Our fabrication and repair customers hold flanged sheet and brackets together while they weld, drill or bolt them.
We want to sell them a locking C-clamp with swivelling pads, worked by hand.

1. Clamp parallel-faced work from thin sheet to 80 mm thick with 2 kN, with both pads lying flat.
2. Spread that force so that the average pressure under a pad stays below 5 MPa.
3. Reach at least 60 mm from the work's edge to the pad centre. On sheet, clear a lip 40 mm high on either face, behind the pads.
4. Stay clamped without a hand. Closing must take no more than 350 N of hand force, and release no more than 100 N from a finger.
5. Repeat the same thickness without resetting, in about two seconds. When set for sheet, the pads must open at least 40 mm on release, to pass the lip.
6. Change to another thickness without tools, in working gloves.
7. Weigh no more than 1.1 kg, and measure no more than 350 mm long when clamped at any thickness, to fit our display and drawer trays.
8. Work beside welding, with spatter and hot metal, and be stored in damp vans. Outer faces must pass 24 hours of neutral salt spray to ISO 9227 without red rust.
9. We expect to buy 100,000 a year. The factory cost should be no more than 6 US dollars, packed.

**Design reasoning**

### What 2 kN does at the end of a deep throat

Positions are in mm from the moving jaw's pivot A, with x rearwards and y towards the fixed handle. B joins the moving handle to the jaw, C joins it to a link, and D is the link's tail.

The pads sit 108 mm ahead of A. B is 38 mm below A, and the link's line of push passes A at 33 mm.

- Link: 2 kN × 108 / 33 = 6.6 kN.
- Pivot A: the vector sum of link and pad forces is 7.5 kN.
- Screw: the axial share of the link force is 5.8 kN. Another 3.1 kN presses the tail sideways into the frame.

Thin sheet is the worst case. At 80 mm the levers are 95 and 36 mm, and the link carries 5.3 kN.

### Closing fast, then holding

| Choice | Taken | Alternative, and why it loses |
|---|---|---|
| Closing | Toggle | A plain screw of 1.5 mm pitch needs 27 turns to open 40 mm |
| Thickness setting | Screw behind the link | A spindle in the jaw tip needs 80 mm of travel; this screw needs 32 mm |
| Frame | Pressed channel | A forged frame needs its slot and track milled, against the cost aim |
| Fixed jaw's joint | Rivet, heel and braze | Two rivets 20 mm apart carry 182 N·m / 20 mm = 9.1 kN each, and their play grows more than four times at the pad |

B to C is 30 mm and C to D is 69 mm. Locked, C lies 1.0 mm past the line from B to D, so the work's reaction holds the toggle shut against a stop. The moving handle reaches 152 mm behind B, five times the length B–C, to keep the squeeze low.

Set for sheet, the toggle opens 75 degrees and parts the pads by 47 mm. The screw's setting stays put: its lead angle is atan(1.5 / (π × 9.0)) = 3 degrees.

### Jaws that stop being parallel

Swinging one jaw has a price. At 80 mm it has turned 44.5 degrees, so fixed tips would touch on their corners. The pads tilt 21 and 24 degrees to lie flat, and the jaw tips allow 26.

Each tip is an 11.5 mm radius round the pad's rivet hole and backs the pad's plate directly, so the clamp force bypasses the rivet. The rivet floats by 0.7 mm in the jaw, which takes up scatter in the pad's bends.

The pad has about 600 mm² of flat face: 2,000 / 600 = 3.3 MPa. Rubber or plastic faces would burn beside a weld.

The jaws clear the lip with inner faces at least 45 mm from the pad plane. The fixed jaw's back leg is 23 mm wide and sees 163 N·m / 626 mm³, plus 12 MPa of direct pull: about 270 MPa. On 80 mm work the arm grows from 82 to 86 mm, which makes about 290 MPa. Hardened 42CrMo4 leaves room for overload. Width also buys stiffness: half the width would bend eight times as far and cost the hand more work.

### A track for the link

The link ends in a 13.5 mm ball, cut to 11 mm wide. It runs in the round back of the fixed handle, whose edges turn in as lips. The link's 4 mm bar passes through the 5.2 mm slot between them. Ahead of the lips the slot is 12.2 mm wide, and the ball goes in there.

The ball pushes on a cup in the screw's tip. The M10 × 1.5 screw sees 5,800 N / 58 mm² = 100 MPa. Its thread runs in a sleeve whose flare is driven into the handle's tapering neck by the thrust. All 13 mm of the sleeve's thread stay engaged at the 80 mm setting.

### Letting go under load

The link's lug rests on the release lever's nose, which lies on the floor of the moving handle. Lifting the nose pries C back over the line. Before friction the lug needs 6.6 kN × 1.0 mm / 45 mm = about 150 N, and the lever's arms of 63 and 13.3 mm reduce that 4.7 times. A pin 3 mm further from the nose would reduce the force only 3.7 times. Friction in the rivets at B and C and at the ball acts on an arm of 1.7 × 3.4 + 0.3 × 6.75 = 7.8 mm. Dry, at a friction of 0.3, the lug then needs 6.6 kN × (1.0 + 0.3 × 7.8) mm / 45 mm = 490 N, and the finger 104 N. The lug presses the nose 8.2 mm below the pin, which adds 490 N × 0.3 × 8.2 / 63 = 19 N. That makes 123 N, a miss. Oiled, at a friction of 0.15, the same sums give 68 N + 6 N = 74 N.

Those sums put the finger at the lever's tip. Locked on sheet, the frame and knob leave only 2 to 4 mm above the lever's tail, too little for a finger. A longer tail with finger room must cure both faults before release, and a dry sample must confirm it.

The short arm costs lift, but at full press C still stands 1.4 mm beyond the line. If dry friction holds it there, the lever already lies on the moving handle, and the same push swings the handle open.

### Pivots that must turn freely

The three main rivets have a 6.8 mm shank and a 6 mm tail. The shoulder bears on the far wall, so setting the head doesn't pinch the joint. At A, bending is 3.73 kN × 3.3 mm / 30.9 mm³ = 400 MPa. The wire order must state a yield of at least 450 MPa.

### Materials and processes at 100,000 a year

| Piece | Material | Process, and what it asks |
|---|---|---|
| Fixed handle | 16MnCr5, 2.5 mm | Pressed soft, then case-hardened; one thickness, gentle neck |
| Jaws | 42CrMo4, 44 HRC | Drop-forged and drilled; 5 degrees of draft, no milling |
| Moving handle | C45, 2.5 mm, 44 HRC | Pressed; no undercuts |
| Release lever | C45, 1.2 mm, 44 HRC | Pressed; shallow channel |
| Link | C45, 44 HRC | Drop-forged and drilled; filleted boss and ball |
| Pads, 2 | DC01, 2.5 mm, case-hardened | Progressive die; ductile strip for the fold |
| Sleeve | 23MnB4 | Cold-formed, brazed in, then tapped |
| Screw | 23MnB4, 34 HRC | Cold-headed, thread and knurl rolled |
| Rivets, 7 | 23MnB4, soft when set | Cold-headed; ductile tails |
| Spring | Spring steel, 1 mm wire | Coiled, with a loop at each end |

Outer pieces get chrome over nickel; the hard ones are baked afterwards against hydrogen cracking. The screw and the moving joints' rivets get nickel. Wire, strip and bar are bought in.

The spring runs from the moving jaw to a tab in the fixed handle. Locked, it pulls 7 N + 1.2 N/mm × 29 mm = 42 N. It opens the jaw and keeps the ball on the screw.

### Assembly, with the ball first

1. Close the fixed handle round the sleeve, rivet in the fixed jaw, then braze, tap, harden and plate this frame.
2. Rivet on the fixed jaw's pad.
3. Rivet the release lever and the link into the moving handle.
4. Feed the ball in ahead of the lips and slide it back.
5. Fit the spring, then the moving jaw with its pad, and rivet A and B. The linkage now keeps the ball behind its entry.
6. Run in the screw and oil the pivots.

### Check against the brief

| Need | Verdict |
|---|---|
| 2 kN | To be tested. Rivet A first yields at about 2.2 kN; pads and frame depend on hardening |
| Thin sheet to 80 mm, pads flat | Met: 90 mm at the screw's limit; tilt at 80 mm is 24 of 26 degrees |
| Pad pressure | Met: 3.3 MPa average |
| Reach 60 mm | Met: 78 mm on sheet, about 67 mm on 80 mm work |
| Lip 40 mm | Met: 45 mm or more |
| Stays clamped | Met: 1.0 mm past centre |
| Squeeze 350 N | To be tested; estimate 250 N |
| Release 100 N | Missed dry: about 123 N. Oiled, about 74 N, but on sheet a finger can't reach the tip. The lever's tail must change, then be tested |
| Repeat in two seconds | Setting is kept; time to be tested |
| Opens 40 mm | Met: 47 mm |
| No tools, gloves | Knurled 18.5 mm knob; to be tested |
| 1.1 kg | Met: about 1.0 kg |
| 350 mm | Met: 278 mm on sheet, 310 mm at 80 mm |
| Welding and damp | All steel; salt spray to be tested |
| 6 dollars | Not costed. Pressed handles, unmilled forgings and headed rivets serve it |

Weak spots:

- The pad's soft core would yield near 2 kN at the jaw's nose. It relies on its 0.5 mm case. This stays open: the cased plate's yield load must be worked out, and the plate thickened if that falls short.
- The frame sees an estimated 330 MPa, so it must be properly quenched after brazing. Annealed, it would yield below the rating.
- The screw has no outer stop and can be turned right out.
- At the widest setting the fork meets the jaw after 36 degrees, so the pads open only from 90 to 100 mm.

design.py (build123d, millimetres) builds the pieces and their assembly, and ends with product, the parts list, where each made piece names the folder of its shop programs. Its other words: bodies: what moves as one, the first standing still; joins: how the copies of a body hold; joints: a tree, each at 0 in the pose drawn; after: joints that move first; holds_by: the pair that keeps a setting, or hand, or load; stops: copies that meet at the end of a range; loops: pins that close a linkage; springs: their two ends; order: each copy with the way it comes from, and how far; show: about six seconds of the product at work; stands: false if it is held, hung or bolted down; set: formed after fitting; yearly: how many are made in a year; spec: the ratings, loads, sizes and flows of such a product.

FILE: design.py
from math import atan2, cos, degrees, dist, radians, sin, sqrt, tan

from build123d import *


# The toggle, locked. Jaws, handles, link and lever are drawn about pivot A, with their middle plane at z = 0.
A, B, C = (0, 0), (-1.5, -38), (24.7, -23)  # jaw in fixed handle, handle on jaw, link in handle
D = (86.5, 8.5)  # the link's tail on the screw's axis, which puts C 1 past the line B-D
JAW_PIN, LEVER_PIN, EYE = (-19.5, 11), (83, -17), (2.3, -23.5)
PIVOT_D, LEVER_HOLE_D, PIN_PLAY = 7, 3, 0.2
PAD_HOLE_D, PAD_PLAY = 5.5, 0.7  # a pad's rivet floats in the jaw, so that the plate finds the tip and swivels freely
PIVOT_SEATS, PAD_SEATS = (PIVOT_D - PIN_PLAY, 6), (PAD_HOLE_D - PAD_PLAY, 4)  # a shoulder rivet fills these in the near and the far wall
JAW_T, SHEET, SIDE_PLAY, BRAZE_GAP, FORK_R = 7.5, 2.5, 0.2, 0.05, 2.5
GAP = JAW_T + 2 * SIDE_PLAY  # between the cheeks, and in the fork
WIDE = GAP + 2 * SHEET
FIXED_JAW_T = GAP - 2 * BRAZE_GAP

# Pads: a plate whose wings are folded back and turned up as ears
PAD_AT, PAD_LEAN, PAD_GAP = (-107.3, -14.3), 9.5, 0.1
PAD_L, PAD_T, PAD_CORNER_R, EAR_W, EAR_H, EAR_R, PAD_RISE = 31, 2.5, 4.5, 19, 20, 9, 14
FOLD_R = PAD_T / 2
EAR_GAP = FIXED_JAW_T + 0.5
EARS_WIDE = EAR_GAP + 2 * PAD_T
PAD_FLAT = EARS_WIDE / 2 + FOLD_R + PAD_T  # half the flat of the face
PAD_HALF = PAD_FLAT + FOLD_R + PAD_T


def at_pad(along, across):
    """A place measured from the middle of the pad faces."""
    a = radians(PAD_LEAN)
    return (PAD_AT[0] + along * cos(a) - across * sin(a), PAD_AT[1] + along * sin(a) + across * cos(a))


# Jaws. An outline is a list of corners: x, y, radius.
UPPER_PIN, LOWER_PIN = (at_pad(0, side * (PAD_RISE + PAD_GAP / 2)) for side in (1, -1))
DRAFT, EDGE_R, EYE_D = 5, 1.5, 3
# A pad turns on its rivet. The round tip backs its plate, and the tip's shoulders end its tilt.
TIP_HALF, TIP_R, TIP_SLOPE, SHOULDER_R = 10.5, PAD_RISE - PAD_T, 26, 1.9
TIP_POINT = PAD_RISE + PAD_GAP / 2 - TIP_R / cos(radians(TIP_SLOPE))
SHOULDER = TIP_POINT + TIP_HALF * tan(radians(TIP_SLOPE))
TIP = [(TIP_HALF, SHOULDER, SHOULDER_R), (0, TIP_POINT, TIP_R), (-TIP_HALF, SHOULDER, SHOULDER_R)]
BOW = [(68, 49, 11), (8, 45, 10), *TIP, (-6.5, 65, 19)]  # shared by both jaws
LEG_EXTRA = 4  # the moving jaw's leg is longer
HEEL = [(-40.5, 71, 22), (-11.5, 29.5, 18), (5, 25.8, 4.5), (5, 18.4, 2.6)]
TANG = [(-9.5, 20.3, 2), (-9.5, 12, 4), (-29, -8, 3), (-34.5, 17, 20)]
ROOT = [(-12, -76.5, 21), (-6, -52, 14), (7.5, -42, 5)]
ROOT_TOP = [(4.5, -15, 15), (13.5, 9.5, 8), (-5, 9.5, 9), (-28.5, -10, 6)]  # round pivot A
FIXED_JAW = [(*at_pad(u, v), r) for u, v, r in BOW] + HEEL + TANG
MOVING_JAW = [(*at_pad(u, -v - LEG_EXTRA * (v > PAD_RISE)), r) for u, v, r in BOW] + ROOT + ROOT_TOP
# The pointed recess in each side of the moving jaw, which holds the spring's eye
RECESS = [(-19.5, -47, 1.6), (-20, -23, 15), (-12, -12, 5), (14, -15, 2), (14, -26, 2), (-9.5, -29, 8)]
RECESS_WEB, RECESS_SLOPE, RECESS_R = 3, 20, 2

# Fixed handle. A row: x, top, bottom, width, radius of the back.
THREAD_D, PITCH, SLEEVE_D = 10, 1.5, 12  # M10 x 1.5, ISO 261, in a brazed sleeve
BACK_X, FLARE_X, LIP_X, NECK_X, TAIL_X, TAIL_END = -6.5, 62, 75.5, 126, 132, 141.5
BACK_Y, LIP_Y, LIP_R, SEAM = 17.8, -1.5, 6.3, 0.1
TAIL_D, BARREL_D = SLEEVE_D + 2 * SHEET, 2 * (BACK_Y - D[1])
TRACK_R = BARREL_D / 2 - SHEET  # the hollow of the back, in which the link's ball runs
CHANNEL = [(-40, 19.8, -28, WIDE, 4), (5, 18.7, -28, WIDE, 5.5), (45, BACK_Y, -15, 15, 7.2), (FLARE_X, BACK_Y, -8.5, 17.6, 8.6),
           *((x, BACK_Y, LIP_Y, BARREL_D, BARREL_D / 2 - 0.05) for x in (LIP_X, NECK_X))]
CHEEK = [(-33.6, 22, 0), (-30, -1, 30), (-19, -24, 24), (58, LIP_Y - 0.2, 60), (TAIL_END, LIP_Y - 0.2, 0), (TAIL_END, 22, 0)]
# x, and half the width between the lips. The ball goes in ahead of them, where it can't get to once the toggle is riveted
SLOT = [(FLARE_X, 6.1), (LIP_X - 3, 6.1), (LIP_X, 2.6), (NECK_X, 2.6), (TAIL_X, SEAM / 2), (TAIL_END, SEAM / 2)]
TAB_ROOT, TAB_L, TAB_W, TAB_ANGLE, HOOK_AT = (57, BACK_Y - SHEET / 2), 10, 3, 50, 7.5  # lanced from the back
SLEEVE_L, MOUTH_D, MOUTH_DEPTH = 15, 11, 2  # its flare sits in the neck; its mouth stops the ball short of the thread

# Moving handle and release lever: the line of the back, and the outline of the walls
NOSE_Y = -26.4  # the lever's nose lies on the handle's floor
HANDLE_BACK = [(-26, -72.5, 0), (7, -45.2, 20), (42, -33, 120), (64, NOSE_Y - SHEET, 40), (83, NOSE_Y - SHEET, 50), (114, -33.5, 110), (144.5, -31.8, 0)]
HANDLE_SIDE = [(-12, -36.2, 6.8), (29, -14, 35), (89, -12.8, 14), (108, -22.5, 50), (143, -26.3, 20), (153, -30, 0), (153, -52, 0), (12, -52, 0), (9.5, -41.5, 1), (-5.5, -47.5, 6.8)]
HANDLE_R, FORK_X = 5.5, 15  # set for thick work, the fork's root meets the jaw and ends the opening
LEVER_T, LEVER_W, LEVER_R = 1.2, JAW_T, 3
LEVER_BACK = [(54, NOSE_Y, 0), (76, NOSE_Y, 40), (102, -22.8, 50), (134, -9.5, 60), (144, -7, 0)]
LEVER_SIDE = [(64, -30, 0), (64, -22.5, 2), (84, -12.6, 8), (107, -14.6, 45), (130, -4.3, 40), (150, -2.7, 0), (150, -30, 0)]
TROUGH_H = 21  # the walls before they are trimmed

# Toggle link: a flat bar with a boss that fills the moving handle, and a ball that runs behind the lips
LINK_T, BOSS_R, BALL_R, BALL_W = 4, 6.5, TRACK_R - 0.05, 11
LINK_TOP = [(23, -18.3, 10), (44, -7, 10), (53, -5.5, 8), (61, -1, 15), (84.5, 12.5, 2), (90.5, 5, 2), (86, -1.8, 10)]
LINK_LUG = [(67.5, -14, 3), (76, NOSE_Y + LEVER_T, 3), (67.5, NOSE_Y + LEVER_T, 3), (61, -18.5, 6), (26.5, -28.6, 10)]
LINK_BEAK = [(6.5, -25.9, 1.8)]  # lands on the moving handle's floor and ends the opening

# Screw, spring and rivets
CUP_R, CUP_DEPTH = 7, 0.75  # the ball's seat in the screw's tip
SCREW_X, SCREW_TRAVEL = D[0] + BALL_R - CUP_DEPTH, NECK_X - sqrt(BALL_R**2 - MOUTH_D**2 / 4) - D[0]
SCREW_L, COLLAR_D, COLLAR_L, KNOB_D, KNOB_L, KNOB_R, POINT = 52, 14, 1.5, 18.5, 9, 2, 1
KNURL_TEETH, KNURL_ANGLE, KNURL_DEPTH = 30, 30, 0.55
SCREW_RESERVE = SCREW_X + SCREW_L - TAIL_END  # inward of pad contact: takes up play and scatter, and springs the jaws
THREAD_L, BLANK_D = SCREW_L - PITCH, THREAD_D - 0.65 * PITCH  # the rolled thread runs out in a neck
KNOB_Z = SCREW_L + COLLAR_L
SCREW_HEAD = [(BLANK_D / 2, THREAD_L, 0), (BLANK_D / 2, SCREW_L, 0.6), (COLLAR_D / 2, SCREW_L, 0.5), (COLLAR_D / 2, KNOB_Z, 0.5),
              (KNOB_D / 2, KNOB_Z, KNOB_R - 0.5), (KNOB_D / 2, KNOB_Z + KNOB_L, KNOB_R), (0, KNOB_Z + KNOB_L, 0)]
SPRING_D, WIRE, COILS, SPRING_FREE = 7.5, 1, 31, 42.5
INITIAL_TENSION = 7  # newtons, wound into the close coils
ANCHOR = (TAB_ROOT[0] + HOOK_AT * cos(radians(TAB_ANGLE)), TAB_ROOT[1] - HOOK_AT * sin(radians(TAB_ANGLE)))
SPRING_L = dist(EYE, ANCHOR) + SHEET / 2 + 2 * WIRE
SPRING_ANGLE = degrees(atan2(ANCHOR[1] - EYE[1], ANCHOR[0] - EYE[0]))
MAIN_HEAD, PAD_HEAD, SMALL_HEAD, HEAD_RIM = (9.5, 2.5), (8.5, 2.2), (6, 1.4), 0.4  # across, high
# A rivet: head, grip, shank, and the tail past its shoulder
MAIN_RIVET = (MAIN_HEAD, WIDE, *PIVOT_SEATS)
PAD_RIVET = (PAD_HEAD, EARS_WIDE, *PAD_SEATS)
LEVER_RIVET = (SMALL_HEAD, WIDE, LEVER_HOLE_D - PIN_PLAY)
JAW_RIVET = (MAIN_HEAD, WIDE, PIVOT_D - 2 * BRAZE_GAP)  # draws the cheeks tight, and holds the jaw on its heel in the furnace

# Travel to the stops, in degrees
TOGGLE_OPEN, LEVER_PRESS, PAD_TILT = 75, 20, TIP_SLOPE


def trace(corners, close=False):
    with BuildLine() as path:
        FilletPolyline([c[:2] for c in corners], radius=[c[2] for c in (corners if close else corners[1:-1])], close=close)
    return path.wire()


def outline(corners):
    anticlockwise = sum(p[0] * q[1] - q[0] * p[1] for p, q in zip(corners, corners[1:] + corners[:1])) > 0
    with BuildSketch() as shape:
        add(trace(corners if anticlockwise else corners[::-1], close=True))
        make_face()
    return shape.face()


def with_holes(part, holes):
    """A hole: its place and diameter, and a smaller diameter if the far wall takes a rivet's shoulder."""
    with BuildPart() as piece:
        add(part)
        for at, *sizes in holes:
            with Locations(at):
                Cylinder(sizes[-1] / 2, 2 * WIDE, mode=Mode.SUBTRACT)
                if len(sizes) > 1:
                    Cylinder(sizes[0] / 2, WIDE, align=(Align.CENTER, Align.CENTER, Align.MIN), mode=Mode.SUBTRACT)
    return piece.part


def forged_half(face, thickness, recess=None):
    """What one die forges."""
    with BuildPart() as half:
        extrude(face, thickness / 2, taper=DRAFT)
        fillet(half.faces().sort_by(Axis.Z)[-1].edges(), EDGE_R)
        if recess:
            with BuildPart(mode=Mode.SUBTRACT) as hollow:
                extrude(Pos(0, 0, RECESS_WEB / 2) * outline(recess), thickness / 2, taper=-RECESS_SLOPE)
                fillet(hollow.faces().sort_by(Axis.Z)[0].edges(), RECESS_R)
    return half.part


def forging(half, holes):
    with BuildPart() as piece:
        add(half)
        mirror(about=Plane.XY)
    return with_holes(piece.part, holes)


FIXED_JAW_HOLES = [(JAW_PIN, PIVOT_D), (UPPER_PIN, PAD_HOLE_D)]
MOVING_JAW_HOLES = [(A, PIVOT_D), (B, PIVOT_D), (LOWER_PIN, PAD_HOLE_D), (EYE, EYE_D)]
FIXED_HANDLE_HOLES = [(A, *PIVOT_SEATS), (JAW_PIN, PIVOT_D)]
MOVING_HANDLE_HOLES = [(B, *PIVOT_SEATS), (C, *PIVOT_SEATS), (LEVER_PIN, LEVER_HOLE_D)]
LEVER_HOLES = [(LEVER_PIN, LEVER_HOLE_D)]
LINK_HOLES = [(C, PIVOT_D)]


def fixed_jaw_half():
    return forged_half(outline(FIXED_JAW), FIXED_JAW_T)


def moving_jaw_half():
    return forged_half(outline(MOVING_JAW), JAW_T, RECESS)


def make_fixed_jaw():
    return forging(fixed_jaw_half(), FIXED_JAW_HOLES)


def make_moving_jaw():
    return forging(moving_jaw_half(), MOVING_JAW_HOLES)


def row_section(x, top, bottom, width, r, wall):
    z, high, low = width / 2 - wall, top - wall, bottom + wall
    return Plane.YZ.offset(x) * outline([(high, -z, r - wall), (high, z, r - wall), (low, z, LIP_R - wall), (low, -z, LIP_R - wall)])


def handle_body(wall):
    """The fixed handle's outside, or with a wall the room in it."""
    rows = [row_section(*row, wall) for row in CHANNEL]
    with BuildPart() as body:
        loft(rows, ruled=True)
        with BuildSketch(Plane.YZ.offset(TAIL_X)) as tail:
            with Locations((D[1], 0)):
                Circle(TAIL_D / 2 - wall)
        extrude(amount=TAIL_END - TAIL_X)
        loft([rows[-1], tail.sketch.face()], ruled=True)
    return body.part


def forked(part, x):
    """Cuts a channel's back away ahead of x, for a jaw."""
    with BuildPart() as piece:
        add(part)
        with BuildSketch(Plane.XZ):
            with Locations((x, 0)):
                RectangleRounded(50, GAP, FORK_R, align=(Align.MAX, Align.CENTER))
        extrude(amount=80, both=True, mode=Mode.SUBTRACT)
    return piece.part


def make_fixed_handle():
    with BuildPart() as handle:
        add(handle_body(0))
        add(handle_body(SHEET), mode=Mode.SUBTRACT)
        extrude(outline(CHEEK), WIDE, both=True, mode=Mode.INTERSECT)
        with BuildSketch(Plane.XZ.offset(-D[1])):  # the slot, which closes to the tail's seam
            Polygon(*[(x, -z) for x, z in SLOT], *SLOT[::-1], align=None)
        extrude(amount=TAIL_D, mode=Mode.SUBTRACT)
        with Locations(TAB_ROOT):  # the spring's tab and the window that it leaves
            Box(TAB_L, 2 * SHEET, TAB_W, align=(Align.MIN, Align.CENTER, Align.CENTER), mode=Mode.SUBTRACT)
            Box(TAB_L, SHEET, TAB_W, rotation=(0, 0, -TAB_ANGLE), align=(Align.MIN, Align.CENTER, Align.CENTER))
    return with_holes(forked(handle.part, BACK_X), FIXED_HANDLE_HOLES)


def spoon(back, width, r, wall, height):
    """The round end that closes a trough."""
    path, z = trace(back), width / 2 - wall
    end = Plane(path @ 1, x_dir=(0, 0, 1), z_dir=-(path % 1))
    with BuildPart() as bowl:
        revolve(end * outline([(0, wall, 0), (z, wall, r - wall), (z, height, 0), (0, height, 0)]), Axis(end.origin, end.y_dir), 180)
    return bowl.part


def trough(back, width, r, wall=0):
    """A round-backed bar along the line of the back, or with a wall the room in it."""
    path, z = trace(back), width / 2 - wall
    with BuildPart() as body:
        with BuildSketch(Plane(path @ 0, x_dir=(0, 0, 1), z_dir=-(path % 0))):
            add(outline([(-z, wall, r - wall), (z, wall, r - wall), (z, TROUGH_H, 0), (-z, TROUGH_H, 0)]))
        sweep(path=path)
        add(spoon(back, width, r, wall, TROUGH_H))
    return body.part


def channel(back, side, width, r, wall):
    with BuildPart() as piece:
        add(trough(back, width, r))
        add(trough(back, width, r, wall), mode=Mode.SUBTRACT)
        extrude(outline(side), width, both=True, mode=Mode.INTERSECT)
    return piece.part


def make_moving_handle():
    return with_holes(forked(channel(HANDLE_BACK, HANDLE_SIDE, WIDE, HANDLE_R, SHEET), FORK_X), MOVING_HANDLE_HOLES)


def make_release_lever():
    return with_holes(channel(LEVER_BACK, LEVER_SIDE, LEVER_W, LEVER_R, LEVER_T), LEVER_HOLES)


def link_half():
    with BuildPart() as half:
        add(forged_half(outline(LINK_TOP + LINK_LUG + LINK_BEAK), LINK_T))
        with BuildSketch(mode=Mode.PRIVATE) as eye, Locations(Location(C, 90)):
            Circle(BOSS_R)
        add(forged_half(eye.face(), JAW_T))
        fillet([e for e in half.edges(Select.NEW) if e.center().Z > 0.01], EDGE_R)
        with Locations(D):
            Sphere(BALL_R, arc_size1=0, align=(Align.CENTER, Align.CENTER, Align.MIN))
        fillet([e for e in half.edges(Select.NEW) if e.center().Z > 0.01], EDGE_R)
        split(bisect_by=Plane.XY.offset(BALL_W / 2), keep=Keep.BOTTOM)
    return half.part


def make_link():
    return forging(link_half(), LINK_HOLES)


def make_pad():
    """The face lies on y = 0, and the ears stand along +y."""
    fold, plate = FOLD_R + PAD_T, PAD_FLAT - FOLD_R
    with BuildPart() as pad:
        with BuildSketch(Plane.YZ):
            with BuildLine():
                Line((0, 0), (0, PAD_FLAT))
                ThreePointArc((0, PAD_FLAT), (fold, PAD_HALF), (2 * fold, PAD_FLAT))
                add(trace([(2 * fold, PAD_FLAT, 0), (2 * fold, EARS_WIDE / 2, FOLD_R), (EAR_H, EARS_WIDE / 2, 0), (EAR_H, EAR_GAP / 2, 0),
                           (fold + FOLD_R, EAR_GAP / 2, fold), (fold + FOLD_R, PAD_FLAT, 0)]))
                ThreePointArc((fold + FOLD_R, PAD_FLAT), (fold, PAD_FLAT + FOLD_R), (PAD_T, PAD_FLAT))
                Polyline((PAD_T, PAD_FLAT), (PAD_T, 0), (0, 0))
            make_face()
        extrude(amount=EAR_W / 2, both=True)
        fillet(pad.faces().sort_by(Axis.Y)[-1].edges().filter_by(Axis.Z), EAR_R)
        end = [(PAD_L / 2, 0, 0), (PAD_L / 2, plate, PAD_CORNER_R), (EAR_W / 2, plate, FOLD_R - 0.1), (EAR_W / 2, PAD_FLAT, 0)]
        extrude(Plane.XZ * outline(end + [(-x, z, r) for x, z, r in end[::-1]]), -PAD_T)
        mirror(about=Plane.XY)
    return with_holes(pad.part, [((0, PAD_RISE), *PAD_SEATS)])


def make_screw():
    """Stands on its tip."""
    r = THREAD_D / 2
    with BuildPart() as screw:
        with BuildSketch(Plane.XZ):
            add(outline([(0, 0, 0), (r - POINT, 0, 0), (r, POINT, 0), (r, THREAD_L, 0), *SCREW_HEAD]))
        revolve(axis=Axis.Z)
        with Locations((0, 0, CUP_DEPTH - CUP_R)):
            Sphere(CUP_R, mode=Mode.SUBTRACT)
        for hand in (KNURL_ANGLE, -KNURL_ANGLE):  # the diamond knurl
            with Locations((0, 0, KNOB_Z + KNOB_L / 2)), PolarLocations(KNOB_D / 2, KNURL_TEETH):
                Box(sqrt(2) * KNURL_DEPTH, sqrt(2) * KNURL_DEPTH, KNOB_L, rotation=(hand, 0, 45), mode=Mode.SUBTRACT)
    return screw.part


def ring(outer, bore, length):
    with BuildPart() as piece:
        with BuildSketch():
            Circle(outer / 2)
            Circle(bore / 2, mode=Mode.SUBTRACT)
        extrude(amount=length)
    return piece.part


def make_sleeve():
    """Stands on its mouth."""
    with BuildPart() as sleeve:
        with BuildSketch(Plane.XZ):
            Polygon((MOUTH_D / 2, 0), (TRACK_R, 0), (SLEEVE_D / 2, TAIL_X - NECK_X), (SLEEVE_D / 2, SLEEVE_L), (THREAD_D / 2, SLEEVE_L),
                    (THREAD_D / 2, MOUTH_DEPTH), (MOUTH_D / 2, MOUTH_DEPTH), align=None)
        revolve(axis=Axis.Z)
    return sleeve.part


def make_spring():
    return ring(SPRING_D, SPRING_D - 2 * WIRE, SPRING_L)


def rivet(head, grip, shank, tail=None):
    """As set, with a domed head each side. A shoulder takes the far wall, so that setting doesn't pinch the joint."""
    (head_d, head_h), under = head, grip / 2
    rim, top = (head_d / 2, under + HEAD_RIM), (0, under + head_h)
    with BuildPart() as pin:
        with BuildSketch(Plane.XZ):
            with BuildLine():
                Polyline(top, (0, 0), (shank / 2, 0), (shank / 2, under), (head_d / 2, under), rim)
                TangentArc(top, rim, tangent=(1, 0))
            make_face()
        revolve(axis=Axis.Z)
        mirror(about=Plane.XY)
        if tail:
            add(Pos(0, 0, -under) * ring(head_d, tail, SHEET), mode=Mode.SUBTRACT)
    return pin.part


def make_main_rivet():
    return rivet(*MAIN_RIVET)


def make_jaw_rivet():
    return rivet(*JAW_RIVET)


def make_pad_rivet():
    return rivet(*PAD_RIVET)


def make_lever_rivet():
    return rivet(*LEVER_RIVET)


def mid(at):
    return [at[0], at[1], PAD_HALF]


if __name__ == "__main__":
    flat, along = Pos(mid(A)), Rot(0, 90, 0)
    pad, main_rivet, pad_rivet = make_pad(), make_main_rivet(), make_pad_rivet()
    assembly = Compound(children=[
        flat * make_fixed_handle(),  # Fixed handle-1
        flat * make_fixed_jaw(),  # Fixed jaw-1
        flat * make_moving_jaw(),  # Moving jaw-1
        flat * make_moving_handle(),  # Moving handle-1
        flat * make_release_lever(),  # Release lever-1
        flat * make_link(),  # Toggle link-1
        *[flat * Pos(PAD_AT) * Rot(0, 0, PAD_LEAN + turn) * Pos(0, PAD_GAP / 2) * pad for turn in (0, 180)],  # Swivel pad
        flat * Pos(NECK_X, D[1]) * along * make_sleeve(),  # Thread sleeve-1
        flat * Pos(SCREW_X, D[1]) * along * make_screw(),  # Adjusting screw-1
        flat * Pos(EYE) * Rot(0, 0, SPRING_ANGLE) * along * make_spring(),  # Spring-1
        *[flat * Pos(at) * main_rivet for at in (A, B, C)],  # Main rivet
        flat * Pos(JAW_PIN) * make_jaw_rivet(),  # Jaw rivet-1
        *[flat * Pos(at) * pad_rivet for at in (UPPER_PIN, LOWER_PIN)],  # Pad rivet
        flat * Pos(LEVER_PIN) * make_lever_rivet(),  # Lever rivet-1
    ])

UP = [0, 0, 1]
ALLOY, CARBON, BORON = "alloy steel 42CrMo4", "steel C45", "bolt steel 23MnB4"
CLAMP_N = 2000  # at the pads, built up in the last degrees before dead centre
SCREW_IN, SCREW_OUT = -360 * SCREW_RESERVE / PITCH, 360 * SCREW_TRAVEL / PITCH
product = {
    "name": "Locking C-clamp with swivel pads",
    "yearly": 100000,

    "pieces": {
        "Fixed handle": {"folder": "fixed_handle", "material": "case-hardening steel 16MnCr5", "finish": "chrome", "set": True},  # closed round the sleeve, while soft
        "Fixed jaw": {"folder": "fixed_jaw", "material": ALLOY, "finish": "chrome"},
        "Moving jaw": {"folder": "moving_jaw", "material": ALLOY, "finish": "chrome"},
        "Moving handle": {"folder": "moving_handle", "material": CARBON, "finish": "chrome"},
        "Release lever": {"folder": "release_lever", "material": CARBON, "finish": "chrome"},
        "Toggle link": {"folder": "link", "material": CARBON, "finish": "chrome"},
        "Swivel pad": {"folder": "pad", "material": "steel DC01", "finish": "chrome"},
        "Thread sleeve": {"folder": "sleeve", "material": BORON, "finish": "chrome",
                          "threads": [{"male": False, "d": THREAD_D, "pitch": PITCH, "from": [0, 0, MOUTH_DEPTH], "to": [0, 0, SLEEVE_L]}]},
        "Adjusting screw": {"folder": "screw", "material": BORON, "finish": "nickel",
                            "threads": [{"male": True, "d": THREAD_D, "pitch": PITCH, "from": [0, 0, 0], "to": [0, 0, THREAD_L]}]},
        "Spring": {"folder": "spring", "material": "spring steel", "finish": "oiled spring steel"},
        "Main rivet": {"folder": "main_rivet", "material": BORON, "finish": "nickel", "set": True},
        "Jaw rivet": {"folder": "jaw_rivet", "material": BORON, "finish": "chrome", "set": True},
        "Pad rivet": {"folder": "pad_rivet", "material": BORON, "finish": "nickel", "set": True},
        "Lever rivet": {"folder": "lever_rivet", "material": BORON, "finish": "nickel", "set": True},
    },
    "bodies": {
        "frame": ["Fixed handle-1", "Fixed jaw-1", "Thread sleeve-1", "Jaw rivet-1", "Main rivet-1"],
        "jaw": ["Moving jaw-1"],
        "handle": ["Moving handle-1", "Main rivet-2", "Main rivet-3", "Lever rivet-1"],
        "link": ["Toggle link-1"],
        "lever": ["Release lever-1"],
        "screw": ["Adjusting screw-1"],
        "fixed pad": ["Swivel pad-1", "Pad rivet-1"],
        "moving pad": ["Swivel pad-2", "Pad rivet-2"],
    },
    "joins": [
        ["Fixed jaw-1", "Fixed handle-1", "braze"], ["Thread sleeve-1", "Fixed handle-1", "braze"],  # copper, in a furnace
        ["Jaw rivet-1", "Fixed handle-1", "stake"], ["Main rivet-1", "Fixed handle-1", "stake"],
        ["Main rivet-2", "Moving handle-1", "stake"], ["Main rivet-3", "Moving handle-1", "stake"], ["Lever rivet-1", "Moving handle-1", "stake"],
        ["Pad rivet-1", "Swivel pad-1", "stake"], ["Pad rivet-2", "Swivel pad-2", "stake"],
    ],
    "joints": [
        {"name": "jaw", "type": "hinge", "on": "frame", "moves": "jaw", "at": mid(A), "axis": UP},
        {"name": "tail", "type": "turn-slide", "on": "frame", "moves": "link", "at": mid(D), "axis": [1, 0, 0], "about": UP, "range": [-SCREW_RESERVE, SCREW_TRAVEL]},
        # The toggle opens this far when set for sheet, and 36 degrees when set for the thickest work
        {"name": "toggle", "type": "hinge", "on": "link", "moves": "handle", "at": mid(C), "axis": [0, 0, -1], "range": [0, TOGGLE_OPEN]},
        # The lever doesn't wait for the toggle: its nose pries the toggle this far open
        {"name": "release", "type": "hinge", "on": "handle", "moves": "lever", "at": mid(LEVER_PIN), "axis": [0, 0, -1], "range": [0, LEVER_PRESS],
         "after": {"toggle": 7}, "holds_by": "hand"},
        # The screw has no outer stop: turned further, it leaves the link and comes out
        {"name": "adjust", "type": "screw", "on": "frame", "moves": "screw", "at": mid((TAIL_X, D[1])), "axis": [1, 0, 0], "pitch": PITCH,
         "range": [SCREW_IN, SCREW_OUT], "after": {"toggle": 35}},
        {"name": "fixed pad", "type": "hinge", "on": "frame", "moves": "fixed pad", "at": mid(UPPER_PIN), "axis": UP, "range": [-PAD_TILT, PAD_TILT],
         "after": {"toggle": TOGGLE_OPEN}, "holds_by": "load"},
        {"name": "moving pad", "type": "hinge", "on": "jaw", "moves": "moving pad", "at": mid(LOWER_PIN), "axis": UP, "range": [-PAD_TILT, PAD_TILT],
         "after": {"toggle": TOGGLE_OPEN}, "holds_by": "load"},
    ],
    "loops": [{"between": ["handle", "jaw"], "at": mid(B), "axis": UP},
              {"between": ["link", "screw"], "type": "ball", "at": mid(D), "axis": [1, 0, 0]}],  # the spring keeps the ball in the screw's cup
    "stops": [
        {"joint": "toggle", "at": 0, "between": ["Toggle link-1", "Release lever-1"]},  # past dead centre, so the load holds it shut
        {"joint": "toggle", "at": TOGGLE_OPEN, "between": ["Toggle link-1", "Moving handle-1"]},
        {"joint": "adjust", "at": SCREW_IN, "between": ["Adjusting screw-1", "Fixed handle-1"]},
        {"joint": "tail.slide", "at": SCREW_TRAVEL, "between": ["Toggle link-1", "Thread sleeve-1"]},
        {"joint": "release", "at": 0, "between": ["Release lever-1", "Moving handle-1"]},
        {"joint": "release", "at": LEVER_PRESS, "between": ["Release lever-1", "Moving handle-1"]},
        *[{"joint": joint, "at": side * PAD_TILT, "between": pair} for side in (1, -1)
          for joint, pair in (("fixed pad", ["Swivel pad-1", "Fixed jaw-1"]), ("moving pad", ["Swivel pad-2", "Moving jaw-1"]))],
    ],
    "springs": [{"copy": "Spring-1", "from": ["jaw", mid(EYE)], "to": ["frame", mid(ANCHOR)]}],
    "order": [
        {"group": "frame", "steps": [  # then brazed, tapped, hardened and plated as one
            {"put": ["Thread sleeve-1"]},
            {"put": ["Fixed handle-1"], "from": [0, 1, 0], "travel": 40},
            {"put": ["Fixed jaw-1"], "from": [0, 1, 0], "travel": 40},
            {"put": ["Jaw rivet-1"], "from": UP, "travel": 25}]},
        {"put": ["@frame"]},
        {"put": ["Swivel pad-1"], "from": [0.17, -1, 0], "travel": 25},
        {"put": ["Pad rivet-1"], "from": UP, "travel": 25},
        {"group": "toggle", "steps": [
            {"put": ["Moving handle-1"]},
            {"put": ["Release lever-1"], "from": [0, 1, 0], "travel": 25},
            {"put": ["Lever rivet-1"], "from": UP, "travel": 25},
            {"put": ["Toggle link-1"], "from": [0, 1, 0], "travel": 25},
            {"put": ["Main rivet-3"], "from": UP, "travel": 25}]},
        {"put": ["@toggle"], "path": [[-13.5, -0.7, 0], [-4, -5, 0], [0, -30, 0]]},
        {"put": ["Spring-1"], "from": [-cos(radians(SPRING_ANGLE)), -sin(radians(SPRING_ANGLE)), 0], "travel": 70},
        {"group": "jaw", "steps": [
            {"put": ["Moving jaw-1"]},
            {"put": ["Swivel pad-2"], "from": [-0.17, 1, 0], "travel": 25},
            {"put": ["Pad rivet-2"], "from": UP, "travel": 25}]},
        {"put": ["@jaw"], "from": [-0.5, -1, 0], "travel": 60},
        {"put": ["Main rivet-1", "Main rivet-2"], "from": UP, "travel": 25},
        {"put": ["Adjusting screw-1"], "from": [1, 0, 0], "travel": 50},
    ],
    "show": [
        {"move": {"release": 18, "toggle": 6.1}, "seconds": 0.6},
        {"move": {"release": 0, "toggle": 50}, "seconds": 0.9},
        {"move": {"adjust": 3600, "fixed pad": 10.7, "moving pad": -10.7}, "seconds": 1.3},
        {"move": {"toggle": 0}, "seconds": 0.9},
        {"move": {"release": 18, "toggle": 6.1}, "seconds": 0.5},
        {"move": {"release": 0, "toggle": 40, "adjust": 0, "fixed pad": 0, "moving pad": 0}, "seconds": 1.3},
        {"move": {"toggle": 0}, "seconds": 0.8},
    ],
    "stands": False,
    "spec": {"size": [280, 150, None], "grams": 1000,
             "work": [{"drive": "toggle", "by": "hand", "out": "jaw", "travel": 25}],
             "loads": [{"on": f"Swivel pad-{k}", "newtons": CLAMP_N, "at": mid(PAD_AT), "way": [-side * sin(radians(PAD_LEAN)), side * cos(radians(PAD_LEAN)), 0]}
                       for k, side in ((1, 1), (2, -1))]},
}
